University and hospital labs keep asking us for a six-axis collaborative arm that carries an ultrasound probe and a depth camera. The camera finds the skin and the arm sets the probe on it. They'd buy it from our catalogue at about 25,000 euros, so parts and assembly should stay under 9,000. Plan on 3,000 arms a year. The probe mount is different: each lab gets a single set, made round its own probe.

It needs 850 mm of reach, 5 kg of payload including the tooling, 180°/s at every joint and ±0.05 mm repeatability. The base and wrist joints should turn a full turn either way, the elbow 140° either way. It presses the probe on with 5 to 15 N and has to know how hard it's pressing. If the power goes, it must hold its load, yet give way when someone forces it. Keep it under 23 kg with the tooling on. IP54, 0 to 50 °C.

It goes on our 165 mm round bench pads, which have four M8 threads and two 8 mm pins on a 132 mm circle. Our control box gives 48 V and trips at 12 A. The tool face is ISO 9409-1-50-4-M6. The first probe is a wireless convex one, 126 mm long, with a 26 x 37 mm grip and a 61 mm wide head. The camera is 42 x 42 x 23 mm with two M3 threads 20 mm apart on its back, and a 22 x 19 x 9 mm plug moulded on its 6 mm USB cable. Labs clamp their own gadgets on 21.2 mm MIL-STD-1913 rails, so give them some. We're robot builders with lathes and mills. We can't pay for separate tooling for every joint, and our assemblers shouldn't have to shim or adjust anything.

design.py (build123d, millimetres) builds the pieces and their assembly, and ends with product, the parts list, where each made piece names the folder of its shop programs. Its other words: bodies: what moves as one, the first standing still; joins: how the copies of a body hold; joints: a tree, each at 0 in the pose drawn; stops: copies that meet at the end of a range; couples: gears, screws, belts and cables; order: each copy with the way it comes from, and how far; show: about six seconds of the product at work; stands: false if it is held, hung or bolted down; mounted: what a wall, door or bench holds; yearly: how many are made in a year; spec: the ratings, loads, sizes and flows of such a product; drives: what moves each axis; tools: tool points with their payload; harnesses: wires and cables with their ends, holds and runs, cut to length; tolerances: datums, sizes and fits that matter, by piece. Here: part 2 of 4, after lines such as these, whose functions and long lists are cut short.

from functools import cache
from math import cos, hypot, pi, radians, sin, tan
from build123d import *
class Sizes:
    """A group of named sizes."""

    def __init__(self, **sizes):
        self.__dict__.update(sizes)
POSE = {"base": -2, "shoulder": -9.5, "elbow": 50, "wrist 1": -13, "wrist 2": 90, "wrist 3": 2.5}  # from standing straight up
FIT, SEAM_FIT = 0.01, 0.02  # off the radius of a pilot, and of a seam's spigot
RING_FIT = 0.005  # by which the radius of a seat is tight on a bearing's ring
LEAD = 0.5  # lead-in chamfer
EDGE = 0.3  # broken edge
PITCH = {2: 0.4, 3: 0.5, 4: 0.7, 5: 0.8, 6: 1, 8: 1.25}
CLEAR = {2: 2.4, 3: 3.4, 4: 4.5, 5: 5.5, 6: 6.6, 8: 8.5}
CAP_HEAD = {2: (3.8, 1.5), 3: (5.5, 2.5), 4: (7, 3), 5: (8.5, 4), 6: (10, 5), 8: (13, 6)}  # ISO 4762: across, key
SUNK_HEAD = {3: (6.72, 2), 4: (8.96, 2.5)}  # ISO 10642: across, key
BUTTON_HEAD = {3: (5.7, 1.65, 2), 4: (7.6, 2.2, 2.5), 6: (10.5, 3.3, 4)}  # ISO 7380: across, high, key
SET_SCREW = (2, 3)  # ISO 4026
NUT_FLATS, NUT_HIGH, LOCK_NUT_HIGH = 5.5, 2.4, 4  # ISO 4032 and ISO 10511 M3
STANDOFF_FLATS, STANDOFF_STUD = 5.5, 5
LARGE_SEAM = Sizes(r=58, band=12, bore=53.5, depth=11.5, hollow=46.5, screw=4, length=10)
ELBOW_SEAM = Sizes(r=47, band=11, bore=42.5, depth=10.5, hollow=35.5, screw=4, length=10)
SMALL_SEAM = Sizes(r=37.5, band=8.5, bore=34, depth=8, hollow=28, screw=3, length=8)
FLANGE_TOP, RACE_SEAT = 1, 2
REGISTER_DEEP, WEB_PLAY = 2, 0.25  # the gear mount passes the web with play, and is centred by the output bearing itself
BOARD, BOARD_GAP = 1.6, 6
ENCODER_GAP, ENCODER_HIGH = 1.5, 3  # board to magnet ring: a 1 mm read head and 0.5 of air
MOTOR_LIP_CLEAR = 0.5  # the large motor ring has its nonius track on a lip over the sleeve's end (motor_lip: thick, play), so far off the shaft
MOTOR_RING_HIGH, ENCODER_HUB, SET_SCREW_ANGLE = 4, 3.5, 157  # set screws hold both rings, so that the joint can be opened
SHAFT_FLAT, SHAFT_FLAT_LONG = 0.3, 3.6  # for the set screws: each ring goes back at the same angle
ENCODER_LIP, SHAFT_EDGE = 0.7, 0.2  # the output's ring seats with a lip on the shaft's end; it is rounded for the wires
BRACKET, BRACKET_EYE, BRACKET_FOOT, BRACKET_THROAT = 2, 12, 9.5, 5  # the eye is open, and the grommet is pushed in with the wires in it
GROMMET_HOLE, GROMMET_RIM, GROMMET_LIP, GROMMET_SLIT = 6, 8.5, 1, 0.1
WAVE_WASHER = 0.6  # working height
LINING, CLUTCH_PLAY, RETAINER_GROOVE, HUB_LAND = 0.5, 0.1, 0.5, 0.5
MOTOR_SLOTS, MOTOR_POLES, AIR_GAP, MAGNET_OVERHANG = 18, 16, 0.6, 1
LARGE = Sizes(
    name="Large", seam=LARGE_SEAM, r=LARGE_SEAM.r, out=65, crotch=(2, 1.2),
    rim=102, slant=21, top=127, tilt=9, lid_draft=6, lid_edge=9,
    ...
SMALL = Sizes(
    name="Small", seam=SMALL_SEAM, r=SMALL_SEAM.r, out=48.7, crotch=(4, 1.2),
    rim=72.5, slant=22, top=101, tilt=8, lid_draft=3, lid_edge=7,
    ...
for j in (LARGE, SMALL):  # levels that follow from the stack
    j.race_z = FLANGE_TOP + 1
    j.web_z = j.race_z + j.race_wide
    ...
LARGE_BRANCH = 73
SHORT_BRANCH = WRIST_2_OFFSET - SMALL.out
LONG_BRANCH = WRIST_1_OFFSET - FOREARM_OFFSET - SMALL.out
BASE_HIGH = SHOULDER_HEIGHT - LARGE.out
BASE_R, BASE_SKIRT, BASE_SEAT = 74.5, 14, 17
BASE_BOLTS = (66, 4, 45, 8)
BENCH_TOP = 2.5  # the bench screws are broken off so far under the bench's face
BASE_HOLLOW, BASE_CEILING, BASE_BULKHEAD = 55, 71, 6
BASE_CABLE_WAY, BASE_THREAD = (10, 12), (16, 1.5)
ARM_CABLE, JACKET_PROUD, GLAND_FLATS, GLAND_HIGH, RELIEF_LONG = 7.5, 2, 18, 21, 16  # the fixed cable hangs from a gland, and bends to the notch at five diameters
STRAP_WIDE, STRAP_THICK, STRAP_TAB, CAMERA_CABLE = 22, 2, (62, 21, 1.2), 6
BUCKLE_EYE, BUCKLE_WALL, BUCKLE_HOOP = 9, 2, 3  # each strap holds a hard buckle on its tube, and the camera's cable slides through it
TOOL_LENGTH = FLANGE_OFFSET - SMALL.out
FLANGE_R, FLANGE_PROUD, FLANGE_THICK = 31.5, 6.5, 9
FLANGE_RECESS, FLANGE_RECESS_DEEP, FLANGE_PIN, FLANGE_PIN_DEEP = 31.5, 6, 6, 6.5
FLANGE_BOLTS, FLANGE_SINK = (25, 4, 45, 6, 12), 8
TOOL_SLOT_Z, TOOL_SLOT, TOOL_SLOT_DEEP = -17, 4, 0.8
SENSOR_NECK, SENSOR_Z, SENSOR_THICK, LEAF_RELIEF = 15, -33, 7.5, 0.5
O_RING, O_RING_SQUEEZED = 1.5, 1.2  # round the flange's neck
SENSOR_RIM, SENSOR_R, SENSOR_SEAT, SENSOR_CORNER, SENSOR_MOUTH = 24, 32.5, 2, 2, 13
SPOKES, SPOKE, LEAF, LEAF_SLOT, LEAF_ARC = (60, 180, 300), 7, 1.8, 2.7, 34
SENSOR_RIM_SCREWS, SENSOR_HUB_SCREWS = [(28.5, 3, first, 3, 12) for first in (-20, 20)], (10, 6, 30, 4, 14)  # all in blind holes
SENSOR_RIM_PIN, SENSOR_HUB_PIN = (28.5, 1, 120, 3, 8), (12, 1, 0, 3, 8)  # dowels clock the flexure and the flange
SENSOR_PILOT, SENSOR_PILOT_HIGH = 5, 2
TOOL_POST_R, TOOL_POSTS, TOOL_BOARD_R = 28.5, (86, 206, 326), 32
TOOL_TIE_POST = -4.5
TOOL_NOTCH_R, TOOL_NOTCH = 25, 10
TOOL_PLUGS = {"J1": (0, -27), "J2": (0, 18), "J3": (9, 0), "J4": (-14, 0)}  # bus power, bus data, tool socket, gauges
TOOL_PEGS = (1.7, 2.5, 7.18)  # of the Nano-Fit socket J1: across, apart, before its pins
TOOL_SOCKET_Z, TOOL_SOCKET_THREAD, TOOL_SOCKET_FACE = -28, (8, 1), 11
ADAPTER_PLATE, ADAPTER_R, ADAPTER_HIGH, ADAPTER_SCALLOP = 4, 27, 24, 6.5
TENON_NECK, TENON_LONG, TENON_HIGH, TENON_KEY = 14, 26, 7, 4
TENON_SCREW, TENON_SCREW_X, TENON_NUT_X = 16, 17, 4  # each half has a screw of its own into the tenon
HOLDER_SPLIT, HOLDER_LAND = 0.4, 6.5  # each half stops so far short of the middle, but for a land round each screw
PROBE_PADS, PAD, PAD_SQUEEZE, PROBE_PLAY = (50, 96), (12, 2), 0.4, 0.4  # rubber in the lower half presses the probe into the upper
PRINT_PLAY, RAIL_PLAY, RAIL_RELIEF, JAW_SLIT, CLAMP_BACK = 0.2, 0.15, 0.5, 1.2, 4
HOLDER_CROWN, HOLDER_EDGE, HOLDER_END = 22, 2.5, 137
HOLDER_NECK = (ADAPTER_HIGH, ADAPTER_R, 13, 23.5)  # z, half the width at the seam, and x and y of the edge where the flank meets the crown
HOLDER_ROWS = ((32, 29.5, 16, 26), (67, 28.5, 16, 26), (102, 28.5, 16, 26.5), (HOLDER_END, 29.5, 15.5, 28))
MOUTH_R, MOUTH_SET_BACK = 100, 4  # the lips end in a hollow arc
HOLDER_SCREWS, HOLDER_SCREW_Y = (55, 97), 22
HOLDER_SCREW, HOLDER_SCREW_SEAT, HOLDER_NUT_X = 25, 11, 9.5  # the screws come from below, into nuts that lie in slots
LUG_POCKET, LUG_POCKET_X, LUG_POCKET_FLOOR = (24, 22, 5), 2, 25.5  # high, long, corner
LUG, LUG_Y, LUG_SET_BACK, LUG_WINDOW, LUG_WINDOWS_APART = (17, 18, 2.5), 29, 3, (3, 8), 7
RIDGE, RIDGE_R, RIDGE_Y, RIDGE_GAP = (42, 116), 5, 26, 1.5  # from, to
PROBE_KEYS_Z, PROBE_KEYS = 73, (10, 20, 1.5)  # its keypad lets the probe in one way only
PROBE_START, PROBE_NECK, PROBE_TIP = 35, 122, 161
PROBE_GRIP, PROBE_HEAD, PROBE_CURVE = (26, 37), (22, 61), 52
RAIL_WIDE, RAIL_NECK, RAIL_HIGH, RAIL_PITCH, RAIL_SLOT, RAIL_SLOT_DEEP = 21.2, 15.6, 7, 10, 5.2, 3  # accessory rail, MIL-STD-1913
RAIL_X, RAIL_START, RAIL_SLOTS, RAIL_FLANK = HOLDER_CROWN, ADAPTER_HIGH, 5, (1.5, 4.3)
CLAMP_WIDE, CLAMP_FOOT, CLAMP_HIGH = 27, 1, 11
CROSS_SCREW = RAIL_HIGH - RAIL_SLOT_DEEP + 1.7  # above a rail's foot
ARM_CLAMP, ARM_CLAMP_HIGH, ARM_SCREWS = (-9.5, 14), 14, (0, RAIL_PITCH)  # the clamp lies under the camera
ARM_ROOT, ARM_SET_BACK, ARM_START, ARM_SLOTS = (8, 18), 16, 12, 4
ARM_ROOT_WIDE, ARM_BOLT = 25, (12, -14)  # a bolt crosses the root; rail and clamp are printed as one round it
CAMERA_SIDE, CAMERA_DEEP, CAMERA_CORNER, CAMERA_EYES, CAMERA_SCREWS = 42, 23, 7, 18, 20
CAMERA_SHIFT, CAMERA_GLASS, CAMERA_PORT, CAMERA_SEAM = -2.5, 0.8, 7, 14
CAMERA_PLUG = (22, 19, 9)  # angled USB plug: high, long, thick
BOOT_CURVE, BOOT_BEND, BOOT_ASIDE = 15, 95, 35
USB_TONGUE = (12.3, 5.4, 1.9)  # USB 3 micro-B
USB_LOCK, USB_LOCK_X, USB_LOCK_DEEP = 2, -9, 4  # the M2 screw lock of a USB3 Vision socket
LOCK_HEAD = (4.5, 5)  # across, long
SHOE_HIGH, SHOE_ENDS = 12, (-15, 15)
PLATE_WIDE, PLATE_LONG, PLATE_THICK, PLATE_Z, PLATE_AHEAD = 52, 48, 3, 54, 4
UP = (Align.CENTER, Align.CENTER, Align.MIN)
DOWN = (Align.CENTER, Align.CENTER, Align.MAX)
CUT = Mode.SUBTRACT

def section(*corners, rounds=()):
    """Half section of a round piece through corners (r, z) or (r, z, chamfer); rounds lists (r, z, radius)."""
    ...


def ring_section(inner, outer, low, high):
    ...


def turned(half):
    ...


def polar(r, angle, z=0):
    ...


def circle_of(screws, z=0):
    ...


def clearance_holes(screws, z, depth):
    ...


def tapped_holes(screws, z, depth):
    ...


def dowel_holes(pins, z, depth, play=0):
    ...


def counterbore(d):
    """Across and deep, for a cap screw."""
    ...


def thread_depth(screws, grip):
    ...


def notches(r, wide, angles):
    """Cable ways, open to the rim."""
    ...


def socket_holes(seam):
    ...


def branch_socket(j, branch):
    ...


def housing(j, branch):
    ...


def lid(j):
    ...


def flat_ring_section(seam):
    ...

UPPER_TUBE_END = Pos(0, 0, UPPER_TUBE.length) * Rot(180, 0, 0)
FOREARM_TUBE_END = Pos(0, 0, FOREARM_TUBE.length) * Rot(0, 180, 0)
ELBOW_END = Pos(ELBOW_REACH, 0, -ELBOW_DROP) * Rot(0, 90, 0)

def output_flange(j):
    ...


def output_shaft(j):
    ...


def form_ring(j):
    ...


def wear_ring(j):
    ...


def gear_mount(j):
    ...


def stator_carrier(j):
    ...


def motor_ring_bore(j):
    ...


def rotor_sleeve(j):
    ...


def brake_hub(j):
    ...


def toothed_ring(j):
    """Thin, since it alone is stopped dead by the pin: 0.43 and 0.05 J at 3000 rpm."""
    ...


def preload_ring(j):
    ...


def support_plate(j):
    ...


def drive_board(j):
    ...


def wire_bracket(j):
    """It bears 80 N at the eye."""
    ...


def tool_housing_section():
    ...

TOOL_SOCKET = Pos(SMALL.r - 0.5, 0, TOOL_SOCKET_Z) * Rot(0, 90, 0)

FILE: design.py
RIM_THREAD_DEPTH, HUB_THREAD_DEPTH = (thread_depth(screws, SENSOR_THICK) for screws in (SENSOR_RIM_SCREWS[0], SENSOR_HUB_SCREWS))
SENSOR_PIN_DEEP = SENSOR_RIM_PIN[4] / 2 + 1


def make_tool_housing():
    with BuildPart() as case:
        revolve(tool_housing_section(), Axis.Z)
        for screws in SENSOR_RIM_SCREWS:
            tapped_holes(screws, SENSOR_Z, -RIM_THREAD_DEPTH)
        dowel_holes(SENSOR_RIM_PIN, SENSOR_Z, -SENSOR_PIN_DEEP)
        with Locations((SMALL.r, 0, TOOL_SLOT_Z)):
            Box(2 * TOOL_SLOT_DEEP, SMALL.r, TOOL_SLOT, mode=CUT)
        add(socket_holes(SMALL_SEAM), mode=CUT)
        with Locations(TOOL_SOCKET):
            Cylinder(TOOL_SOCKET_THREAD[0] / 2, 6, align=DOWN, mode=CUT)
            Cylinder(TOOL_SOCKET_FACE / 2, 2, align=UP, mode=CUT)
    return case.part


def tool_flange_section():
    """z = 0 is the tool face."""
    back, neck = -FLANGE_THICK, -TOOL_LENGTH - SENSOR_Z
    return section((0, -FLANGE_RECESS_DEEP), (FLANGE_RECESS / 2, -FLANGE_RECESS_DEEP), (FLANGE_RECESS / 2, 0, 0.8), (FLANGE_R, 0, 0.8), (FLANGE_R, back, EDGE),
                   (SENSOR_NECK, back), (SENSOR_NECK, neck, LEAD), (SENSOR_PILOT - FIT, neck), (SENSOR_PILOT - FIT, neck - SENSOR_PILOT_HIGH, EDGE), (0, neck - SENSOR_PILOT_HIGH))


def make_tool_flange():
    with BuildPart() as flange:
        revolve(tool_flange_section(), Axis.Z)
        with Locations(*circle_of(FLANGE_BOLTS)):
            CounterSinkHole(FLANGE_BOLTS[3] / 2, FLANGE_SINK / 2, FLANGE_THICK, 90)
        with Locations((FLANGE_BOLTS[0], 0, 0)):
            Hole(FLANGE_PIN / 2, FLANGE_PIN_DEEP)
        tapped_holes(SENSOR_HUB_SCREWS, -TOOL_LENGTH - SENSOR_Z, HUB_THREAD_DEPTH)
        dowel_holes(SENSOR_HUB_PIN, -TOOL_LENGTH - SENSOR_Z, SENSOR_PIN_DEEP)
    return flange.part


def flexure_section():
    return section((SENSOR_PILOT, 0, EDGE), (SENSOR_R - FIT, 0, LEAD), (SENSOR_R - FIT, SENSOR_THICK, EDGE), (SENSOR_PILOT, SENSOR_THICK, EDGE))


def flexure_windows():
    with BuildSketch() as windows:
        Circle(SENSOR_RIM)
        Circle(SENSOR_NECK, mode=CUT)
        with PolarLocations(0, len(SPOKES), SPOKES[0]):
            Rectangle(SENSOR_R, SPOKE, align=(Align.MIN, Align.CENTER), mode=CUT)
        fillet([v for v in windows.vertices() if abs(v.Y) > 0.01], SENSOR_CORNER)
    return windows.sketch


def leaf_slot(angle):
    r = SENSOR_RIM + LEAF + LEAF_SLOT / 2
    with BuildSketch() as slot:
        SlotArc(Edge.make_three_point_arc(*[polar(r, angle + side * LEAF_ARC / 2) for side in (-1, 0, 1)]), LEAF_SLOT)
    return slot.sketch


def make_sensor_flexure():
    with BuildPart() as flexure:
        revolve(flexure_section(), Axis.Z)
        for opening in (flexure_windows(), *map(leaf_slot, SPOKES)):
            extrude(opening, SENSOR_THICK, both=True, mode=CUT)
        with Locations((SENSOR_RIM - 3, 0, 0)):  # the tool socket stands in this gap of the rim
            Box(SENSOR_R, SENSOR_MOUTH, SENSOR_THICK, align=(Align.MIN, Align.CENTER, Align.MIN), mode=CUT)
        for screws in (*SENSOR_RIM_SCREWS, SENSOR_HUB_SCREWS):
            clearance_holes(screws, 0, SENSOR_THICK)
        for pin in (SENSOR_RIM_PIN, SENSOR_HUB_PIN):
            with Locations(*circle_of(pin)):
                Hole(pin[3] / 2 + FIT)
        with Locations(*[polar(TOOL_POST_R, angle) for angle in TOOL_POSTS]):
            Hole(3 / 2)
    return flexure.part


def tool_board_outline():
    with BuildSketch() as outline:
        Circle(TOOL_BOARD_R)
        add(notches(TOOL_NOTCH_R, TOOL_NOTCH, (0, 180)), mode=CUT)
    return outline.sketch


def make_tool_board():
    with BuildPart() as board:
        extrude(tool_board_outline(), BOARD)
        with Locations((TOOL_TIE_POST, 0, 0), *[polar(TOOL_POST_R, angle) for angle in TOOL_POSTS]):
            Hole(3.2 / 2)
        with Locations(Pos(TOOL_PLUGS["J1"]) * Pos(0, TOOL_PEGS[2])):
            with GridLocations(TOOL_PEGS[1], 0, 2, 1):
                Hole(TOOL_PEGS[0] / 2)
    return board.part


# ================================================================ probe holder and camera mount
def across_rail(*flank):
    with BuildSketch() as outline:
        Polygon(*[(x, -y) for x, y in flank], *flank[::-1], align=None)
    return outline.sketch


def rail_outline():
    """Across a rail that stands on x = 0."""
    neck, wide = RAIL_NECK / 2, RAIL_WIDE / 2
    return across_rail((-3, neck), (RAIL_FLANK[0], neck), (RAIL_FLANK[1], wide), (RAIL_HIGH - 2, wide), (RAIL_HIGH, wide - 2))


def clamp_groove(high):
    """The jaws bear only on the rail's lower flanks, and pull the floor down on its top; a slit behind each lets it give."""
    neck, wide, rise, root = RAIL_NECK / 2 + RAIL_RELIEF, RAIL_WIDE / 2 + RAIL_RELIEF, RAIL_RELIEF - RAIL_PLAY, high - CLAMP_BACK
    return across_rail((0, neck), (RAIL_FLANK[0] + rise, neck), (RAIL_FLANK[1] + rise, wide), (root, wide), (root, wide - JAW_SLIT), (RAIL_HIGH, wide - JAW_SLIT))


def rail(slots):
    """Along z from 0."""
    with BuildPart() as bar:
        extrude(rail_outline(), (slots + 1) * RAIL_PITCH)
        with Locations(*[(RAIL_HIGH, 0, (k + 1) * RAIL_PITCH) for k in range(slots)]):
            Box(2 * RAIL_SLOT_DEEP, 2 * RAIL_WIDE, RAIL_SLOT, mode=CUT)
    return bar.part


def rail_clamp(ends, high, screws):
    """Jaws that cross screws draw onto a rail, between two ends along z."""
    long = ends[1] - ends[0]
    with BuildPart() as clamp:
        with Locations((CLAMP_FOOT, 0, ends[0])):
            Box(high - CLAMP_FOOT, CLAMP_WIDE, long, align=(Align.MIN, Align.CENTER, Align.MIN))
        chamfer(clamp.edges().filter_by(Axis.Z), 0.8)
        extrude(clamp_groove(high), long, both=True, mode=CUT)
        with Locations(*[Pos(CROSS_SCREW, 0, z) * Rot(90, 0, 0) for z in screws]):
            Hole(CLEAR[3] / 2)
    return clamp.part


def tenon(play=0, keyed=True):
    """A dovetail: its flanks pull the halves down on the adapter. The upper half's side is shorter, so that it goes on one way."""
    neck, high = TENON_NECK / 2, TENON_HIGH + 2 * play
    with BuildPart() as dovetail:
        extrude(section((-neck, ADAPTER_HIGH), (neck, ADAPTER_HIGH), (neck + high, ADAPTER_HIGH + high), (-neck - high, ADAPTER_HIGH + high)), TENON_LONG / 2 + play, both=True)
        if keyed:
            with Locations((play, TENON_LONG / 2 - TENON_KEY + play, ADAPTER_HIGH)):
                Box(TENON_LONG, TENON_LONG, TENON_LONG, align=Align.MIN, mode=CUT)
    return dovetail.part


def on_tenon_screw(x):
    return Pos(x, 0, ADAPTER_HIGH + TENON_HIGH / 2) * Rot(0, 90, 0)


def make_holder_adapter():
    with BuildPart() as adapter:
        spigot = FLANGE_RECESS / 2 - PRINT_PLAY
        revolve(section((0, ADAPTER_HIGH - ADAPTER_PLATE), (spigot - 3, ADAPTER_HIGH - ADAPTER_PLATE, 4), (spigot - 3, -3), (spigot, -3, LEAD), (spigot, 0), (FLANGE_R, 0), (FLANGE_R, ADAPTER_PLATE, 0.8), (ADAPTER_R, ADAPTER_PLATE),
                        (ADAPTER_R, ADAPTER_HIGH, 1), (0, ADAPTER_HIGH)), Axis.Z)
        with BuildSketch(Plane.XY.offset(ADAPTER_PLATE)):
            with PolarLocations(FLANGE_BOLTS[0] + 3, *FLANGE_BOLTS[1:3]):
                SlotCenterToCenter(6, 2 * ADAPTER_SCALLOP)
        extrude(amount=ADAPTER_HIGH, mode=CUT)
        clearance_holes(FLANGE_BOLTS, 0, ADAPTER_PLATE)
        add(tenon())
        with Locations(on_tenon_screw(0)):
            Hole(CLEAR[3] / 2)
        with Locations((0, 0, ADAPTER_HIGH + PRINT_PLAY)):
            with PolarLocations(TENON_NUT_X, 2):
                Box(NUT_HIGH + PRINT_PLAY, NUT_FLATS + PRINT_PLAY, TENON_HIGH, align=(Align.MAX, Align.CENTER, Align.MIN), mode=CUT)
        with Locations((FLANGE_BOLTS[0], 0, 0)):
            Cylinder(FLANGE_PIN / 2 - PRINT_PLAY, 3, align=DOWN)
    return adapter.part


def holder_outline(z, half_wide, *edge):
    """One half's section: an arched crown between two slightly full flanks."""
    x, y = edge
    with BuildSketch() as outline:
        with BuildLine():
            left, right = (TangentArc((0, side * half_wide), (x, side * y), tangent=(1, 0)) for side in (1, -1))
            ThreePointArc(left @ 1, (HOLDER_CROWN, 0), right @ 1)
            Line(left @ 0, right @ 0)
        make_face()
        fillet(outline.vertices().group_by(Axis.X)[-1], HOLDER_EDGE)
    return Pos(0, 0, z) * outline.sketch


@cache
def holder_skin():
    """It swells from the adapter's boss, is waisted along the grip and flares to the mouth."""
    with BuildPart() as skin:
        loft([holder_outline(*row) for row in HOLDER_ROWS])
        loft([holder_outline(*row) for row in (HOLDER_NECK, HOLDER_ROWS[0])])
        with Locations((0, 0, HOLDER_END - MOUTH_SET_BACK + MOUTH_R)):
            Cylinder(MOUTH_R, 3 * HOLDER_CROWN, rotation=(0, 90, 0), mode=CUT)
    return skin.part


def probe_body(play=0):
    """Straight grip and the wide head with its curved face."""
    rows = ((PROBE_START - play, *PROBE_GRIP), (PROBE_NECK - 16, *PROBE_GRIP), (PROBE_NECK + 4, PROBE_HEAD[0] + 2, PROBE_HEAD[1] - 10), (PROBE_TIP - 16, PROBE_HEAD[0] - 1, PROBE_HEAD[1] - 8))
    with BuildPart() as body:
        with BuildSketch(Plane.YZ) as head:
            with Locations((0, PROBE_NECK - play)):
                Rectangle(PROBE_HEAD[1] + 2 * play, PROBE_TIP, align=(Align.CENTER, Align.MIN))
            with Locations((0, PROBE_TIP - 0.5 - PROBE_CURVE)):
                Circle(PROBE_CURVE, mode=Mode.INTERSECT)
            fillet(head.vertices(), 3.5)
        extrude(amount=PROBE_HEAD[0] / 2 + play, both=True)
        fillet([e for side in body.faces().filter_by(Axis.X) for e in side.edges()], 2.5)
        for z, thick, wide in rows:
            with BuildSketch(Plane.XY.offset(z)):
                RectangleRounded(thick, wide + 2 * play, 8)
        loft(ruled=True)
    return body.part


def holder_screws(x):
    return [Pos(x, side * HOLDER_SCREW_Y, z) * Rot(0, 90, 0) for side in (-1, 1) for z in HOLDER_SCREWS]


def probe_keys(play=0):
    wide, long, high = PROBE_KEYS
    with BuildPart() as keys:
        with BuildSketch(Plane.YZ):
            with Locations((0, PROBE_KEYS_Z)):
                RectangleRounded(wide + 2 * play, long + 2 * play, 3)
        extrude(amount=PROBE_GRIP[0] / 2 + high + play)
    return keys.part


def on_lug_flank(flank, y):
    """A plane so far out on that flank, looking outward, with the holder's x."""
    return Plane((0, flank * y, 0), x_dir=(1, 0, 0), z_dir=(0, flank, 0))


def holder_half(flank, probe_play):
    """Two close round the probe and the adapter's tenon; one flank has two pockets with ribbed lugs, the other a round ridge along the seam."""
    skin, bar, room, (start, end) = holder_skin(), rail(RAIL_SLOTS), probe_body(PRINT_PLAY), RIDGE
    with BuildPart() as half:
        add(skin)
        with Locations((RAIL_X, 0, RAIL_START)):
            add(bar)
        with Locations((0, -flank * RIDGE_Y, start), (0, -flank * RIDGE_Y, (start + end + RIDGE_GAP) / 2)):
            Cylinder(RIDGE_R, (end - start - RIDGE_GAP) / 2, align=UP)
        floor = on_lug_flank(flank, LUG_POCKET_FLOOR)
        with BuildSketch(floor):
            with Locations(*[(-flank * LUG_POCKET_X, -flank * z) for z in HOLDER_SCREWS]):
                RectangleRounded(*LUG_POCKET)
        extrude(amount=LUG_Y, mode=CUT)
        with BuildSketch(floor):
            with Locations(*[(0, -flank * (z - LUG_SET_BACK)) for z in HOLDER_SCREWS]):
                RectangleRounded(*LUG)
                with GridLocations(LUG_WINDOWS_APART, 0, 2, 1):
                    Rectangle(*LUG_WINDOW, mode=CUT)
        extrude(amount=LUG_Y - LUG_POCKET_FLOOR)
        add(tenon(PRINT_PLAY, keyed=flank < 0), mode=CUT)
        split(bisect_by=Plane.YZ.offset(HOLDER_SPLIT))
        with Locations(*holder_screws(0)):
            Cylinder(HOLDER_LAND / 2, HOLDER_SPLIT, align=UP)
        with Locations((probe_play, 0, 0)):
            add(room, mode=CUT)
        with Locations(*holder_screws(0)):
            Cylinder(CLEAR[3] / 2, HOLDER_SCREW - HOLDER_SCREW_SEAT + 1, align=UP, mode=CUT)
        with BuildSketch(Plane.YZ.offset(TENON_SCREW_X)):
            with Locations((0, ADAPTER_HIGH)):
                SlotCenterToCenter(TENON_HIGH, counterbore(3)[0], rotation=90)
        extrude(amount=RAIL_X, mode=CUT)
        with Locations(on_tenon_screw(0)):
            Hole(CLEAR[3] / 2)
    return half.part


def make_upper_holder_half():
    """It seats the probe and carries the camera, and stays on the adapter when the probe is taken out. All four nuts slide in from the lugs' side."""
    shell = holder_half(-1, 0)
    with BuildPart() as half:
        add(shell)
        add(probe_keys(PROBE_PLAY), mode=CUT)
        with BuildSketch(Plane.YZ.offset(HOLDER_NUT_X)):
            with Locations(*[(side * HOLDER_SCREW_Y, z) for side in (-1, 1) for z in HOLDER_SCREWS]):
                RegularPolygon(NUT_FLATS / 2 + PRINT_PLAY, 6, major_radius=False)
                Rectangle(2 * NUT_FLATS, NUT_FLATS + 2 * PRINT_PLAY, align=(Align.MAX, Align.CENTER))
        extrude(amount=NUT_HIGH + PRINT_PLAY, mode=CUT)
    return half.part


PAD_SEATS = [Pos(PROBE_GRIP[0] / 2 + PAD[1] - PAD_SQUEEZE, 0, z) * Rot(0, 90, 0) for z in PROBE_PADS]


def make_lower_holder_half():
    shell = holder_half(1, PROBE_PLAY)
    with BuildPart() as half:
        add(shell)
        with Locations(*holder_screws(HOLDER_SCREW_SEAT)):
            Cylinder(counterbore(3)[0] / 2, HOLDER_CROWN, align=UP, mode=CUT)
        with Locations(*PAD_SEATS):
            Cylinder(PAD[0] / 2 + 0.5, PAD[1], align=DOWN, mode=CUT)
    return half.part


ARM_RAIL = Location(Plane((ARM_START, 0, -ARM_SET_BACK), x_dir=(0, 0, 1), z_dir=(1, 0, 0)))
SHOE_SCREWS = [Pos(RAIL_HIGH + 1, y, CAMERA_SHIFT) * Rot(0, -90, 0) for y in (-CAMERA_SCREWS / 2, CAMERA_SCREWS / 2)]


def make_camera_arm():
    """A clamp on the holder's rail, with a ribbed rail standing out from it."""
    bar = rail(ARM_SLOTS)
    with BuildPart() as arm:
        add(rail_clamp(ARM_CLAMP, ARM_CLAMP_HIGH, ARM_SCREWS))
        with Locations((ARM_ROOT[0], 0, ARM_CLAMP[0])):
            Box(ARM_ROOT[1] - ARM_ROOT[0], ARM_ROOT_WIDE, ARM_SET_BACK + ARM_CLAMP[0] + 5, align=(Align.MIN, Align.CENTER, Align.MAX))
        with Locations(ARM_RAIL):
            add(bar)
        with Locations(*[ARM_RAIL * Pos(-3, 0, (k + 0.5) * RAIL_PITCH) for k in range(ARM_SLOTS + 1)]):
            Box(4, RAIL_NECK, RAIL_PITCH - RAIL_SLOT)
        with Locations(Pos(ARM_BOLT[0], 0, ARM_BOLT[1]) * Rot(90, 0, 0)):
            Hole(CLEAR[3] / 2)
    return arm.part


def make_camera_shoe():
    with BuildPart() as shoe:
        add(rail_clamp(SHOE_ENDS, SHOE_HIGH, (-RAIL_PITCH, RAIL_PITCH)))
        with Locations(*SHOE_SCREWS):
            CounterSinkHole(CLEAR[3] / 2, SUNK_HEAD[3][0] / 2, SHOE_HIGH, 90)
            Box(8, 8, RAIL_HIGH + 1, align=UP, mode=CUT)
    return shoe.part


def make_accessory_plate():
    with BuildPart() as plate:
        add(rail_clamp(SHOE_ENDS, CLAMP_HIGH + 1, [0]))
        with BuildSketch(Plane.YZ.offset(CLAMP_HIGH)):
            with Locations((0, PLATE_AHEAD)):
                RectangleRounded(PLATE_WIDE, PLATE_LONG, 1.5)
        extrude(amount=PLATE_THICK)
    return plate.part


# ================================================================ bought units
def race_outer_ring(j):
    bore, vee, middle = j.roller_r + 0.25, j.roller * 0.707, j.race_z + j.race_wide / 2
    across, deep = counterbore(j.race_screws[3])
    with BuildPart() as ring:
        revolve(section((bore, j.race_z), (j.race_r, j.race_z, EDGE), (j.race_r, j.web_z, LEAD), (j.register, j.web_z, EDGE), (j.register, j.web_z - REGISTER_DEEP),
                        (bore, j.web_z - REGISTER_DEEP), (bore, middle + vee), (bore + vee, middle), (bore, middle - vee)), Axis.Z)
        clearance_holes(j.race_screws, j.race_z, j.race_wide)
        with Locations(*circle_of(j.race_screws, j.race_z)):
            Cylinder(across / 2, deep, align=UP, mode=CUT)
    return ring.part


def race_threads(j):
    return [(j.output_screws, FLANGE_TOP, thread_depth(j.output_screws, j.flange_web)), (j.cup_screws, j.cup_z, -thread_depth(j.cup_screws, j.boss))]


def race_inner_ring(j):
    # The row of crossed rollers is one ridge on this ring
    r, vee, middle = j.roller_r + 0.2, j.roller * 0.707, j.race_z + j.race_wide / 2
    with BuildPart() as ring:
        revolve(section((j.shaft_pilot, FLANGE_TOP, EDGE), (r - 0.4, FLANGE_TOP), (r - 0.4, middle - vee), (r, middle - vee), (r + vee, middle), (r, middle + vee),
                        (r - 0.4, middle + vee), (r - 0.4, j.cup_z), (j.shaft_pilot, j.cup_z)), Axis.Z)
        for screws, z, depth in race_threads(j):
            tapped_holes(screws, z, depth)
        dowel_holes(j.cup_pins, j.cup_z, j.boss - j.cup_pins[4] - EDGE)
    return ring.part


def circular_spline(j):
    # Its 202 teeth and the cup's 200 are drawn smooth
    with BuildPart() as ring:
        revolve(section((j.pitch_r + 0.05, j.gear_z), (j.gear_r, j.gear_z, LEAD), (j.gear_r, j.gear_top, LEAD), (j.pitch_r + 0.05, j.gear_top)), Axis.Z)
        clearance_holes(j.gear_screws, j.gear_z, j.gear_wide)
    return ring.part


def flexspline(j):
    r, t, floor = j.pitch_r - 0.1, j.cup_wall, j.cup_z + 0.5
    with BuildPart() as cup:
        revolve(section((j.shaft_pilot, j.cup_z), (j.boss_r, j.cup_z), (j.boss_r, floor), (r, floor), (r, j.gear_top), (r - t, j.gear_top), (r - t, floor + t),
                        (j.boss_r, floor + t), (j.boss_r, j.cup_z + j.boss), (j.shaft_pilot, j.cup_z + j.boss), rounds=[(r, floor, 2), (r - t, floor + t, 2 - t)]), Axis.Z)
        clearance_holes(j.cup_screws, j.cup_z, j.boss)
        dowel_holes(j.cup_pins, j.cup_z, j.boss)  # reamed together with the inner ring
    return cup.part


def rotor_screw_z(j):
    return j.hub_top - counterbore(j.rotor_screws[3])[1]


def cam_threads(j):
    return [(j.rotor_screws, j.sleeve_z, -thread_depth(j.rotor_screws, rotor_screw_z(j) - j.sleeve_z))]


def wave_generator(j):
    # The hollow cam in its flexible bearing; its oval of a few tenths is drawn round
    r, hub, pocket = j.pitch_r - 0.2 - j.cup_wall, j.front[0] / 2 + RING_FIT, j.seal[1] / 2
    top, seat, balls = j.gear_top - 0.3, j.gear_z + j.seal[2], (r * 0.95, r * 0.83)
    with BuildPart() as cam:
        revolve(section((pocket, j.gear_z, EDGE), (r, j.gear_z, EDGE), (r, top), (balls[0], top), (balls[0], top - 2), (balls[1], top - 2), (balls[1], top), (hub + 1, top),
                        (hub + 1, j.front_z), (hub, j.front_z), (hub, j.sleeve_z, EDGE), (j.sleeve_pilot, j.sleeve_z, EDGE), (j.sleeve_pilot, seat), (pocket, seat)), Axis.Z)
        for screws, z, depth in cam_threads(j):
            tapped_holes(screws, z, depth)
    return cam.part


def shaft_seal(j):
    """It turns with the cam, and its lip keeps the gear's grease from the encoders."""
    lip, outer, wide = j.seal[0] / 2 - 0.15, j.seal[1] / 2 + 0.05, j.seal[2]
    return turned(section((outer - 1, 0), (outer, 0), (outer, wide, EDGE), (lip + 0.8, wide), (lip + 0.8, 2.5), (lip, 1.3), (lip + 0.8, 0.5), (lip + 1.8, 0.5), (lip + 1.8, wide - 1.2), (outer - 1, wide - 1.2)))


def clutch_lining(j):
    return turned(ring_section(j.hub_r + CLUTCH_PLAY, j.lining_r, 0, LINING))


def clutch_spring(j):
    # As thick as its waves stand when fitted
    return turned(ring_section(j.hub_r + EDGE, j.lining_r - 0.5, 0, j.clutch_spring[0]))


def retaining_ring(j):
    # Its two flat turns are drawn as one ring
    return turned(ring_section(j.hub_r - RETAINER_GROOVE, j.lining_r - 1, 0, j.retainer))


def wire_grommet(bore):
    """Slit, to go round wires that have their plugs; the eye holds it shut. z = 0 is the underside of its sheet."""
    hole, rim, top = GROMMET_HOLE / 2, GROMMET_RIM / 2, BRACKET + GROMMET_LIP
    with BuildPart() as grommet:
        revolve(section((bore / 2, -GROMMET_LIP, EDGE), (rim, -GROMMET_LIP, EDGE), (rim, 0), (hole, 0), (hole, BRACKET), (rim, BRACKET), (rim, top, EDGE), (bore / 2, top, EDGE)), Axis.Z)
        Box(GROMMET_RIM, GROMMET_SLIT, 2 * top, align=(Align.MIN, Align.CENTER, Align.CENTER), mode=CUT)
    return grommet.part


@cache
def bearing_inner_ring(size):
    bore, outside, wide = size
    return turned(section((bore / 2, 0, 0.2), (bore / 2 + (outside - bore) * 0.16, 0), (bore / 2 + (outside - bore) * 0.16, wide), (bore / 2, wide, 0.2)))


@cache
def bearing_outer_ring(size):
    """With its balls and seals."""
    bore, outside, wide = size
    inner, ring = bore / 2 + (outside - bore) * 0.16 + 0.03, outside / 2 - (outside - bore) * 0.16
    return turned(section((inner, EDGE), (ring, EDGE), (ring, 0), (outside / 2, 0, 0.2), (outside / 2, wide, 0.2), (ring, wide), (ring, wide - EDGE), (inner, wide - EDGE)))


def stator_stack(j):
    with BuildPart() as stack:
        revolve(ring_section(j.gap_r, j.stator_r, 0, j.stack), Axis.Z)
        with PolarLocations(j.gap_r, MOTOR_SLOTS):
            Box(2.4, 1.2, j.stack, align=UP, mode=CUT)
    return stack.part


def stator_windings(j):
    inner, outer, round_off = j.gap_r + 1.8, j.stator_r - 1.8, j.coil * 0.3
    with BuildPart() as windings:
        for z, way in ((0, -1), (j.stack, 1)):
            revolve(section((inner, z), (outer, z), (outer, z + way * j.coil, round_off), (inner, z + way * j.coil, round_off)), Axis.Z)
            with Locations((0, 0, z + way * j.coil)):
                with PolarLocations((inner + outer) / 2, MOTOR_SLOTS):
                    Box(outer - inner + 2, 0.9, 1.5 * j.coil, mode=CUT)
    return windings.part


def motor_rotor(j):
    outer, high = j.gap_r - AIR_GAP, j.stack + 2 * MAGNET_OVERHANG
    with BuildPart() as rotor:
        revolve(ring_section(j.rotor_bore, outer, -MAGNET_OVERHANG, high - MAGNET_OVERHANG), Axis.Z)
        with Locations((0, 0, j.stack / 2)):
            with PolarLocations(outer, MOTOR_POLES):
                Box(outer - j.rotor_bore, 0.5, high, mode=CUT)
    return rotor.part


def wave_washer(j):
    # As thick as its waves stand when fitted
    return turned(ring_section(j.rear[1] / 2 - 1.7, j.rear[1] / 2 - 0.2, 0, WAVE_WASHER))


def encoder_ring(j, bore, high):
    return turned(section((bore, 0, SHAFT_EDGE), (j.encoder_r, 0, EDGE), (j.encoder_r, high, EDGE), (bore, high)))


def set_screw_tips(j):
    """Where the set screws of the motor's and the output's ring bear, z outward."""
    return [Pos(r, 0, z) * Rot(0, 90, 0) for r, z in ((motor_ring_bore(j) - SHAFT_FLAT, MOTOR_RING_HIGH / 2 - EDGE), (j.shaft_r - SHAFT_FLAT, ENCODER_HIGH + (ENCODER_HUB - ENCODER_LIP) / 2))]


def motor_encoder_ring(j):
    with BuildPart() as ring:
        add(encoder_ring(j, motor_ring_bore(j), MOTOR_RING_HIGH))
        if j.motor_lip[0]:
            revolve(ring_section(j.shaft_r + MOTOR_LIP_CLEAR, motor_ring_bore(j), MOTOR_RING_HIGH - j.motor_lip[0], MOTOR_RING_HIGH), Axis.Z)
        with Locations(set_screw_tips(j)[0] * Pos(0, 0, -1)):
            Cylinder(SET_SCREW[0] / 2, j.encoder_r, align=UP, mode=CUT)
    return ring.part


def output_encoder_ring(j):
    hub, top = j.shaft_r + SET_SCREW[1], ENCODER_HIGH + ENCODER_HUB
    mouth = [(j.shaft_bore, top), (j.shaft_bore, top - ENCODER_LIP)]
    with BuildPart() as ring:
        add(encoder_ring(j, j.shaft_r, ENCODER_HIGH))
        revolve(section((j.shaft_r, ENCODER_HIGH), (hub, ENCODER_HIGH), (hub, top), *mouth, (j.shaft_r, top - ENCODER_LIP), rounds=[(*corner, EDGE) for corner in mouth]), Axis.Z)
        with Locations(set_screw_tips(j)[1]):
            Cylinder(SET_SCREW[0] / 2, j.encoder_r, align=UP, mode=CUT)
    return ring.part


def solenoid(j):
    """Tubular, with a threaded nose that guides the pin down to the teeth; the plunger's room ends its stroke both ways."""
    pin, plunger, room, nose = j.pin / 2 + 0.03, j.pin / 2 + 1.05, 5 + j.stroke, j.nose[0] / 2
    return turned(section((pin, -j.nose_long), (nose, -j.nose_long, EDGE), (nose, 0), (j.solenoid_r, 0), (j.solenoid_r, j.solenoid_high, LEAD), (0, j.solenoid_high),
                          (0, 1 + room), (plunger, 1 + room), (plunger, 1), (pin, 1)))


def brake_pin(j):
    """Drawn in, as when the arm is powered."""
    tip, shoulder = -j.nose_long, 1 + j.stroke
    return turned(section((0, tip), (j.pin / 2, tip, EDGE), (j.pin / 2, shoulder), (j.pin / 2 + 1, shoulder), (j.pin / 2 + 1, shoulder + 5), (0, shoulder + 5)))


def make_strain_gauge_foil():
    """Each spoke has one half bridge on its top and one across its flanks; the two gauges of each cancel the drift with warmth."""
    thick, root, long = 0.3, SENSOR_NECK + SENSOR_CORNER, SENSOR_RIM - SENSOR_NECK - 2 * SENSOR_CORNER - 0.5
    with BuildPart() as foil:
        with BuildSketch():
            Circle(SENSOR_NECK)
            with PolarLocations(0, len(SPOKES), SPOKES[0]):
                Rectangle(root + long, SPOKE - 0.6, align=(Align.MIN, Align.CENTER))
            Circle(SENSOR_NECK - 1.2, mode=CUT)
        extrude(amount=thick)
        for z, wide, mode in ((thick, SPOKE + 2 * thick, Mode.ADD), (0, SPOKE, CUT)):
            with Locations((0, 0, z)):
                with PolarLocations(root + long / 2, len(SPOKES), SPOKES[0]):
                    Box(long, wide, SENSOR_THICK - 1, align=DOWN, mode=mode)
    return foil.part


def make_sensor_o_ring():
    with BuildPart() as ring:
        Torus(SENSOR_NECK + O_RING_SQUEEZED / 2, O_RING / 2)
    return ring.part

def make_tool_socket():
    """M8, eight pins, under its dust cap."""
    r = TOOL_SOCKET_THREAD[0] / 2
    return turned(section((0, -5), (r, -5, EDGE), (r, 0), (5, 0), (5, 8), (0, 8), rounds=[(5, 8, 2.5)]))


def make_cable_gland():
    """z = 0 is the face that it seats on; its thread points to -z."""
    r, bore, dome = BASE_THREAD[0] / 2, ARM_CABLE / 2, GLAND_FLATS / 2 - 0.5
    with BuildPart() as gland:
        revolve(section((bore, -BASE_BULKHEAD), (r, -BASE_BULKHEAD, LEAD), (r, 0), (dome, 0), (dome, GLAND_HIGH), (bore, GLAND_HIGH), rounds=[(dome, GLAND_HIGH, 3)]), Axis.Z)
        with BuildSketch(Plane.XY, Plane.XY.offset(GLAND_HIGH / 2)):
            RegularPolygon(GLAND_FLATS / 2, 6, major_radius=False)
            Circle(bore, mode=CUT)
        extrude(amount=5)
    return gland.part


def make_cable_relief():
    """A rubber block in the base's notch, along z, with a shoulder that bears inside the hollow."""
    with BuildPart() as relief:
        Box(*BASE_CABLE_WAY, RELIEF_LONG, align=UP)
        Box(BASE_CABLE_WAY[0] + 4, BASE_CABLE_WAY[1], 2, align=DOWN)
        Hole(ARM_CABLE / 2)
    return relief.part


def make_ultrasound_probe():
    with BuildPart() as probe:
        add(probe_body())
        with BuildSketch(Plane.XZ.offset(PROBE_HEAD[1] / 2)):  # orientation mark
            with Locations((0, PROBE_NECK + 14)):
                RectangleRounded(7, 11, 1.5)
        extrude(amount=0.6, both=True)
        add(probe_keys())
        with Locations(*[(side * PROBE_HEAD[0] / 2, 0, PROBE_TIP - 7.5) for side in (-1, 1)]):  # centre ticks
            Box(0.6, 0.6, 8, mode=CUT)
    return probe.part


def make_probe_lens():
    with BuildPart() as lens:
        with BuildSketch(Plane.YZ):
            with Locations((0, PROBE_TIP - 0.5 - PROBE_CURVE)):
                Circle(PROBE_CURVE + 0.5)
                Circle(PROBE_CURVE, mode=CUT)
                Rectangle(PROBE_HEAD[1] - 6, PROBE_TIP, align=(Align.CENTER, Align.MIN), mode=Mode.INTERSECT)
        extrude(amount=PROBE_HEAD[0] / 2 - 3, both=True)
    return lens.part


def camera_window_outline():
    with BuildSketch(Plane.XY.offset(CAMERA_DEEP)) as outline:
        RectangleRounded(CAMERA_SIDE - 2.5, CAMERA_SIDE - 2.5, CAMERA_CORNER - 1.2)
    return outline.sketch


def make_depth_camera():
    """z = 0 is its back."""
    with BuildPart() as camera:
        with BuildSketch():
            RectangleRounded(CAMERA_SIDE, CAMERA_SIDE, CAMERA_CORNER)
        extrude(amount=CAMERA_DEEP)
        chamfer(camera.edges().group_by(Axis.Z)[0], 1)
        extrude(camera_window_outline(), -CAMERA_GLASS, mode=CUT)
        with BuildSketch(Plane.XY.offset(CAMERA_SEAM)):  # seam of the front cover
            Rectangle(2 * CAMERA_SIDE, 2 * CAMERA_SIDE)
            RectangleRounded(CAMERA_SIDE - 2 * EDGE, CAMERA_SIDE - 2 * EDGE, CAMERA_CORNER - EDGE, mode=CUT)
        extrude(amount=0.5, mode=CUT)
        tapped_holes(CAMERA_THREADS, 0, 5)
        with Locations((0, -CAMERA_SIDE / 2, CAMERA_PORT)):
            Box(*USB_TONGUE, align=(Align.CENTER, Align.MIN, Align.CENTER), mode=CUT)
        with Locations(PLUG_LOCK):
            Cylinder(USB_LOCK / 2, LOCK_THREAD, align=DOWN, mode=CUT)
    return camera.part


def make_camera_window():
    with BuildPart() as window:
        extrude(camera_window_outline(), -CAMERA_GLASS)
        with Locations(*[(0, side * CAMERA_EYES / 2, CAMERA_DEEP) for side in (-1, 1)]):
            Cone(3.6, 4.2, CAMERA_GLASS / 2, align=DOWN, mode=CUT)
            Cylinder(2.4, CAMERA_GLASS, align=DOWN)  # the lens's barrel
            Cone(1, 1.8, CAMERA_GLASS, align=DOWN, mode=CUT)
    return window.part


CAMERA_THREADS = (CAMERA_SCREWS / 2, 2, 90, 3)
PLUG_LOCK, LOCK_THREAD = Pos(USB_LOCK_X, -CAMERA_SIDE / 2, CAMERA_PORT) * Rot(90, 0, 0), USB_LOCK_DEEP + 1


def along_boot(share):
    """The plug's soft boot bends back toward the wrist."""
    root = Pos(CAMERA_PLUG[0] / 2, -CAMERA_SIDE / 2 - CAMERA_PLUG[1] + 5, CAMERA_PORT) * Rot(0, 90, -BOOT_ASIDE)
    return root * Pos(BOOT_CURVE, 0, 0) * Rot(0, share * BOOT_BEND, 0) * Pos(-BOOT_CURVE, 0, 0)


def make_camera_plug():
    with BuildPart() as plug:
        with Locations((0, -CAMERA_SIDE / 2, CAMERA_PORT)):
            Box(*CAMERA_PLUG, align=(Align.CENTER, Align.MAX, Align.CENTER))
        fillet(plug.edges().filter_by(Axis.Y), 1.5)
        with Locations((0, -CAMERA_SIDE / 2, CAMERA_PORT)):
            Box(*USB_TONGUE, align=(Align.CENTER, Align.MIN, Align.CENTER))
        for share in (0, 0.25, 0.5, 0.75, 1):
            with BuildSketch(Plane(along_boot(share))):
                Circle(4.2 - share)
        loft()
        for share in (0.2, 0.4, 0.6):  # ribs
            with Locations(along_boot(share)):
                Cylinder(4.8 - share, 1.5)
        with Locations(PLUG_LOCK):
            Cylinder(CLEAR[USB_LOCK] / 2, CAMERA_PLUG[1], align=UP, mode=CUT)
    return plug.part


def make_plug_lock_screw():
    # Its knurl is left off
    r, (across, long), tip = USB_LOCK / 2, LOCK_HEAD, -CAMERA_PLUG[1] - USB_LOCK_DEEP
    with BuildPart() as piece:
        revolve(section((0, tip), (r, tip, EDGE), (r, 0), (across / 2, 0), (across / 2, long, EDGE), (0, long)), Axis.Z)
        with Locations((0, 0, long)):
            Box(across, 0.6, 1, align=DOWN, mode=CUT)
    return piece.part


def buckle_eye_r(tube):
    return tube.r + BUCKLE_EYE / 2


def buckle_arch(tube, grow):
    """Round over the eye, with straight legs down into the tube."""
    with BuildSketch() as arch:
        with Locations((tube.r, 0)):
            SlotCenterToCenter(BUCKLE_EYE, BUCKLE_EYE + 2 * grow)
    return arch.sketch


def strap_buckle(tube):
    """It bridges the cable, which lies toward x; the strap runs over it between two hoops."""
    half = STRAP_WIDE / 2
    with BuildPart() as buckle:
        extrude(buckle_arch(tube, BUCKLE_WALL), half, both=True)
        for side in (-1, 1):
            extrude(Pos(0, 0, side * half) * buckle_arch(tube, BUCKLE_WALL + STRAP_THICK), side * BUCKLE_HOOP)
        extrude(buckle_arch(tube, 0), STRAP_WIDE, both=True, mode=CUT)
        Hole(tube.r)
        fillet([e for e in buckle.edges() if abs(e.center().Z) > half + BUCKLE_HOOP - EDGE and abs(e.center().Y) < BUCKLE_EYE / 2 + 0.01 and tube.r < e.center().X < tube.r + BUCKLE_EYE + EDGE], BUCKLE_WALL)
    return buckle.part


def cable_strap(tube, tab_angle):
    """Round the tube and over the buckle, which lies toward x; its end laps over as a tab."""
    long, wide, thick = STRAP_TAB
    with BuildPart() as strap:
        with BuildSketch(Plane.YZ.rotated((0, 0, tab_angle))):
            SlotOverall(long, wide)
            Rectangle(long / 2, wide, align=(Align.MIN, Align.CENTER))
        extrude(amount=2 * tube.r)
        Cylinder(tube.r + STRAP_THICK + thick, STRAP_WIDE, mode=Mode.INTERSECT)
        for grow, mode in ((STRAP_THICK, Mode.ADD), (0, CUT)):
            large, small, apart = tube.r + grow, BUCKLE_EYE / 2 + BUCKLE_WALL + grow, buckle_eye_r(tube)
            c = (large - small) / apart
            s = (1 - c * c) ** 0.5
            with BuildSketch():
                with BuildLine():
                    round_tube = ThreePointArc((large * c, large * s), (-large, 0), (large * c, -large * s))
                    round_buckle = ThreePointArc((apart + small * c, -small * s), (apart + small, 0), (apart + small * c, small * s))
                    Line(round_tube @ 1, round_buckle @ 0)
                    Line(round_buckle @ 1, round_tube @ 0)
                make_face()
            extrude(amount=STRAP_WIDE / 2, both=True, mode=mode)
    return strap.part


# ================================================================ standard parts
def screw(d, length, head, key, top):
    with BuildPart() as piece:
        revolve(section((0, -length), (d / 2, -length, 0.12 * d), *head, (0, top)), Axis.Z)
        with BuildSketch(Plane.XY.offset(top)):
            RegularPolygon(key / 2, 6, major_radius=False)
        extrude(amount=-0.55 * key, mode=CUT)
    return piece.part


@cache
def cap_screw(d, length):
    across, key = CAP_HEAD[d]
    return screw(d, length, [(d / 2, 0), (across / 2, 0), (across / 2, d, 0.1 * d)], key, d)


@cache
def sunk_screw(d, length):
    across, key = SUNK_HEAD[d]
    return screw(d, length, [(d / 2, (d - across) / 2), (across / 2, 0)], key, 0)


@cache
def button_screw(d, length):
    across, high, key = BUTTON_HEAD[d]
    return screw(d, length, [(d / 2, 0), (across / 2, 0), (across / 2, 0.25 * high), (0.4 * across, 0.72 * high), (0.65 * key, high)], key, high)


def set_screw(d, length):
    return screw(d, length, [(d / 2, 0)], 0.45 * d, 0)


@cache
def standoff(length):
    with BuildPart() as post:
        with BuildSketch():
            RegularPolygon(STANDOFF_FLATS / 2, 6, major_radius=False, rotation=30)
        extrude(amount=length)
        Cylinder(3 / 2, STANDOFF_STUD, align=DOWN)
        with Locations((0, 0, length)):
            Hole(3 / 2, standoff_thread(length))
    return post.part


def standoff_thread(length):
    return min(length - 1.5, 6)


def make_bench_screw():
    with BuildPart() as piece:
        add(cap_screw(BASE_BOLTS[3], 2 * BASE_SEAT))
        split(bisect_by=Plane.XY.offset(-BASE_SEAT - BENCH_TOP))
    return piece.part


def make_nut():
    with BuildPart() as nut:
        with BuildSketch():
            RegularPolygon(NUT_FLATS / 2, 6, major_radius=False)
            Circle(3 / 2, mode=CUT)
        extrude(amount=NUT_HIGH)
    return nut.part


def make_lock_nut():
    with BuildPart() as nut:
        add(make_nut())
        revolve(section((3 / 2, NUT_HIGH), (2.6, NUT_HIGH), (2.2, LOCK_NUT_HIGH), (3 / 2, LOCK_NUT_HIGH)), Axis.Z)
    return nut.part


def flat_washer(bore, across, thick):
    return turned(ring_section(bore / 2, across / 2, 0, thick))


def plain_pin(d, length):
    return turned(section((0, 0), (d / 2, 0, 0.1 * d), (d / 2, length, 0.1 * d), (0, length)))


def make_probe_pad():
    return turned(section((0, -PAD[1]), (0.42 * PAD[0], -PAD[1]), (PAD[0] / 2, 0), (0, 0)))


# ================================================================ made pieces that come in sizes
def make_large_housing():
    return housing(LARGE, LARGE_BRANCH)


def make_small_housing():
    return housing(SMALL, SHORT_BRANCH)


def make_wrist_2_housing():
    return housing(SMALL, LONG_BRANCH)


def make_large_flat_ring():
    return turned(flat_ring_section(LARGE_SEAM))


def make_elbow_flat_ring():
    return turned(flat_ring_section(ELBOW_SEAM))


def make_small_flat_ring():
    return turned(flat_ring_section(SMALL_SEAM))


def make_large_lid():
    return lid(LARGE)


def make_small_lid():
    return lid(SMALL)


def make_large_form_ring():
    return form_ring(LARGE)


def make_small_form_ring():
    return form_ring(SMALL)


def make_large_wear_ring():
    return wear_ring(LARGE)


def make_small_wear_ring():
    return wear_ring(SMALL)


def make_large_output_flange():
    return output_flange(LARGE)


def make_small_output_flange():
    return output_flange(SMALL)


def make_large_output_shaft():
    return output_shaft(LARGE)


def make_small_output_shaft():
    return output_shaft(SMALL)


def make_large_gear_mount():
    return gear_mount(LARGE)


def make_small_gear_mount():
    return gear_mount(SMALL)


def make_large_stator_carrier():
    return stator_carrier(LARGE)


def make_small_stator_carrier():
    return stator_carrier(SMALL)


def make_large_rotor_sleeve():
    return rotor_sleeve(LARGE)


def make_small_rotor_sleeve():
    return rotor_sleeve(SMALL)


def make_large_brake_hub():
    return brake_hub(LARGE)


def make_small_brake_hub():
    return brake_hub(SMALL)


def make_large_toothed_ring():
    return toothed_ring(LARGE)


def make_small_toothed_ring():
    return toothed_ring(SMALL)


def make_large_preload_ring():
    return preload_ring(LARGE)


def make_small_preload_ring():
    return preload_ring(SMALL)


def make_large_support_plate():
    return support_plate(LARGE)


def make_small_support_plate():
    return support_plate(SMALL)


def make_large_wire_bracket():
    return wire_bracket(LARGE)


def make_small_wire_bracket():
    return wire_bracket(SMALL)


def make_large_drive_board():
    return drive_board(LARGE)


def make_small_drive_board():
    return drive_board(SMALL)


# ================================================================ the chain of frames
BENCH = Pos(0, 0, BENCH_TOP)
BASE_SOCKET = BENCH * Pos(0, 0, BASE_HIGH)
BASE_JOINT = BASE_SOCKET * Rot(0, 0, 180 + POSE["base"])
SHOULDER_SOCKET = BASE_JOINT * branch_socket(LARGE, LARGE_BRANCH)
SHOULDER = SHOULDER_SOCKET * Rot(0, 0, 180 - POSE["shoulder"])
UPPER_TUBE_FOOT = SHOULDER * branch_socket(LARGE, LARGE_BRANCH)
UPPER_TUBE_HEAD = UPPER_TUBE_FOOT * UPPER_TUBE_END
ELBOW = UPPER_TUBE_HEAD * branch_socket(LARGE, LARGE_BRANCH).inverse()
ELBOW_SOCKET = ELBOW * Rot(0, 0, 180 - POSE["elbow"])
FOREARM_FOOT = ELBOW_SOCKET * ELBOW_END
FOREARM_HEAD = FOREARM_FOOT * FOREARM_TUBE_END
WRIST_1 = FOREARM_HEAD * branch_socket(SMALL, SHORT_BRANCH).inverse()
WRIST_1_SOCKET = WRIST_1 * Rot(0, 0, 180 + POSE["wrist 1"])
WRIST_2 = WRIST_1_SOCKET * branch_socket(SMALL, LONG_BRANCH).inverse()
WRIST_2_SOCKET = WRIST_2 * Rot(0, 0, 180 - POSE["wrist 2"])
WRIST_3 = WRIST_2_SOCKET * branch_socket(SMALL, SHORT_BRANCH).inverse()
WRIST_3_SOCKET = WRIST_3 * Rot(0, 0, POSE["wrist 3"] + 180)
TOOL = WRIST_3_SOCKET * Pos(0, 0, -TOOL_LENGTH) * Rot(180, 0, 0)
CAMERA_ARM = TOOL * Pos(RAIL_X, 0, RAIL_START + RAIL_PITCH)
CAMERA_SHOE = CAMERA_ARM * ARM_RAIL * Pos(0, 0, 3 * RAIL_PITCH)
CAMERA = CAMERA_SHOE * Location(Plane((SHOE_HIGH, 0, CAMERA_SHIFT), x_dir=(0, 0, 1), z_dir=(1, 0, 0)))
ACCESSORY = TOOL * Rot(0, 0, 180) * Pos(RAIL_X, 0, PLATE_Z)
UPPER_STRAP = UPPER_TUBE_FOOT * Pos(0, 0, 72) * Rot(0, 0, 20)
FOREARM_STRAP = FOREARM_FOOT * Pos(0, 0, 88) * Rot(0, 0, 75)

# Each axis: its module, its housing and the socket that its output is fixed in, each with its link, and the sense of a positive angle along the module's z.
AXES = [Sizes(name=name, size=size, housing=case, frame=frame, link=link, socket=socket, output=output, sense=sense) for name, size, case, frame, link, socket, output, sense in (
    ("base", LARGE, "Large housing", BASE_JOINT, "shoulder link", BASE_SOCKET, "foot", 1),
    ("shoulder", LARGE, "Large housing", SHOULDER, "upper arm", SHOULDER_SOCKET, "shoulder link", -1),
    ("elbow", LARGE, "Large housing", ELBOW, "upper arm", ELBOW_SOCKET, "forearm", -1),
    ("wrist 1", SMALL, "Small housing", WRIST_1, "forearm", WRIST_1_SOCKET, "wrist 1 link", 1),
    ("wrist 2", SMALL, "Wrist 2 housing", WRIST_2, "wrist 1 link", WRIST_2_SOCKET, "wrist 2 link", -1),
    ("wrist 3", SMALL, "Small housing", WRIST_3, "wrist 2 link", WRIST_3_SOCKET, "tool", 1))]
LINKS = ["foot", "shoulder link", "upper arm", "forearm", "wrist 1 link", "wrist 2 link", "tool"]
FLIP = Rot(180, 0, 0)


def point(frame, x=0, y=0, z=0):
    return [round(v, 4) for v in (frame * Pos(x, y, z)).position]


def direction(frame, x=0, y=0, z=1):
    return [round(v, 7) for v in (frame * Pos(x, y, z)).position - frame.position]


# ================================================================ list of pieces
PIECES, SHAPES = {}, {}
GREY, BLUE, PRINTED = "#625f5b paint", "#86b0d6 plastic", "#1c1c1c plastic"
WROUGHT, DIE_CAST, GRAVITY_CAST, STEEL = "aluminium 6061-T6", "aluminium A380", "aluminium A356", "alloy steel 42CrMo4"


def made(name, material, finish, **more):
    folder = name.lower().replace(" ", "_")
    PIECES[name], SHAPES[name] = {"folder": folder, "material": material, "finish": finish, **more}, (globals()["make_" + folder],)


def bought(name, sold_as, *shape, **more):
    PIECES[name], SHAPES[name] = {"bought": sold_as, **more}, shape


def thread(male, d, start, end, pitch=None):
    return {"male": male, "d": d, "pitch": pitch or PITCH[d], "from": list(start), "to": list(end)}


def threads_in(circles):
    return [thread(False, screws[3], (x, y, z), (x, y, z + depth)) for screws, z, depth in circles for x, y, _ in circle_of(screws)]


def screw_piece(kind, d, length, lock="thread lock"):
    standard, shape = {"Cap": ("ISO4762", cap_screw), "Countersunk": ("ISO10642", sunk_screw), "Button": ("ISO7380", button_screw), "Set": ("ISO4026", set_screw)}[kind]
    name = f"{kind} screw M{d}x{length}" + (f", {lock}" if lock else "")
    bought(name, f"{standard} M{d}x{length}", shape, d, length, finish="stainless steel" if kind == "Button" else "blackened steel")
    return name


def dowel_piece(d, length):
    bought(f"Dowel {d}x{length}", f"ISO2338 {d}x{length}", plain_pin, d, length)
    return f"Dowel {d}x{length}"


def grommet_piece(bore):
    bought(f"Wire grommet {bore}", f"slit rubber grommet for a {GROMMET_HOLE} mm hole, {GROMMET_HOLE} x {bore}, {BRACKET} mm panel", wire_grommet, bore, material="rubber NBR", finish="black rubber", grams=0.1)
    return f"Wire grommet {bore}"


def standoff_piece(length):
    name = f"Standoff M3x{length}, thread lock"  # high strength: it stays when a lid's screw is undone
    bought(name, f"male-female hexagon standoff M3 x {length} + {STANDOFF_STUD}, 5.5 across flats, steel", standoff, length, material="steel", finish="zinc steel", grams=round(0.2 * length, 1),
           threads=[thread(True, 3, (0, 0, 0), (0, 0, -STANDOFF_STUD)), thread(False, 3, (0, 0, length), (0, 0, length - standoff_thread(length)))])
    return name


BALL_BEARINGS = {(40, 52, 7): ("6808", 33), (25, 32, 4): ("6705", 7), (15, 21, 4): ("6702", 3.5)}  # number, grams
for size, (number, grams) in BALL_BEARINGS.items():
    sold_as = "thin section ball bearing {}, {} x {} x {}, sealed by two contact lips".format(number, *size)
    bought(f"Bearing {number} inner ring", sold_as, bearing_inner_ring, size, material="bearing steel", finish="ground steel", grams=round(0.35 * grams, 1))
    bought(f"Bearing {number} outer ring", sold_as, bearing_outer_ring, size, material="bearing steel", finish="ground steel", grams=round(0.65 * grams, 1))

for name in ("Base", "Upper arm tube", "Forearm tube", "Tool housing"):
    made(name, WROUGHT, "anodised aluminium")
for name in ("Large housing", "Small housing", "Wrist 2 housing"):
    made(name, DIE_CAST, GREY)
made("Elbow counterpart", GRAVITY_CAST, GREY)
for name in ("Large flat ring", "Elbow flat ring", "Small flat ring"):
    made(name, "rubber NBR", "black rubber")
made("Tool flange", "aluminium 7075-T6", "anodised aluminium")
made("Sensor flexure", "aluminium 7075-T6", "aluminium")
made("Tool board", "FR4", "green plastic")
made("Upper holder half", "PA12", "#363532 plastic")
made("Lower holder half", "PA12", "#363532 plastic")
for name in ("Holder adapter", "Camera arm", "Camera shoe", "Accessory plate"):
    made(name, "PA12", PRINTED)

LARGE.sold = Sizes(gear="strain wave reducer, cup component set 25, 100 to 1, high-torque series, 87 N m, hollow cam", gear_grams=(210, 84, 190),
                   race="bolted crossed roller bearing 20 x 96 x 17, sealed, static 24 kN", race_grams=(330, 470),
                   motor="frameless torque motor 85 x 13, bore 51, 1.4 N m, 48 V, 3000 rpm", motor_grams=(190, 110, 110),
                   solenoid="tubular brake solenoid 16 x 16, 12 V, 2 W, spring out, M10 x 1 nose", solenoid_grams=(20, 2.5), encoder_grams=(12, 17), lid_ring=115)
SMALL.sold = Sizes(gear="strain wave reducer, cup component set 14, 100 to 1, high-torque series, 10 N m, hollow cam", gear_grams=(45, 18, 38),
                   race="bolted crossed roller bearing 11 x 62 x 12, sealed, static 8 kN", race_grams=(120, 105),
                   motor="frameless torque motor 50 x 10, bore 28, 0.3 N m, 48 V, 3000 rpm", motor_grams=(55, 35, 30),
                   solenoid="tubular brake solenoid 13 x 14, 12 V, 1.5 W, spring out, M6 x 0.75 nose", solenoid_grams=(11, 1.2), encoder_grams=(13, 14), lid_ring=72)
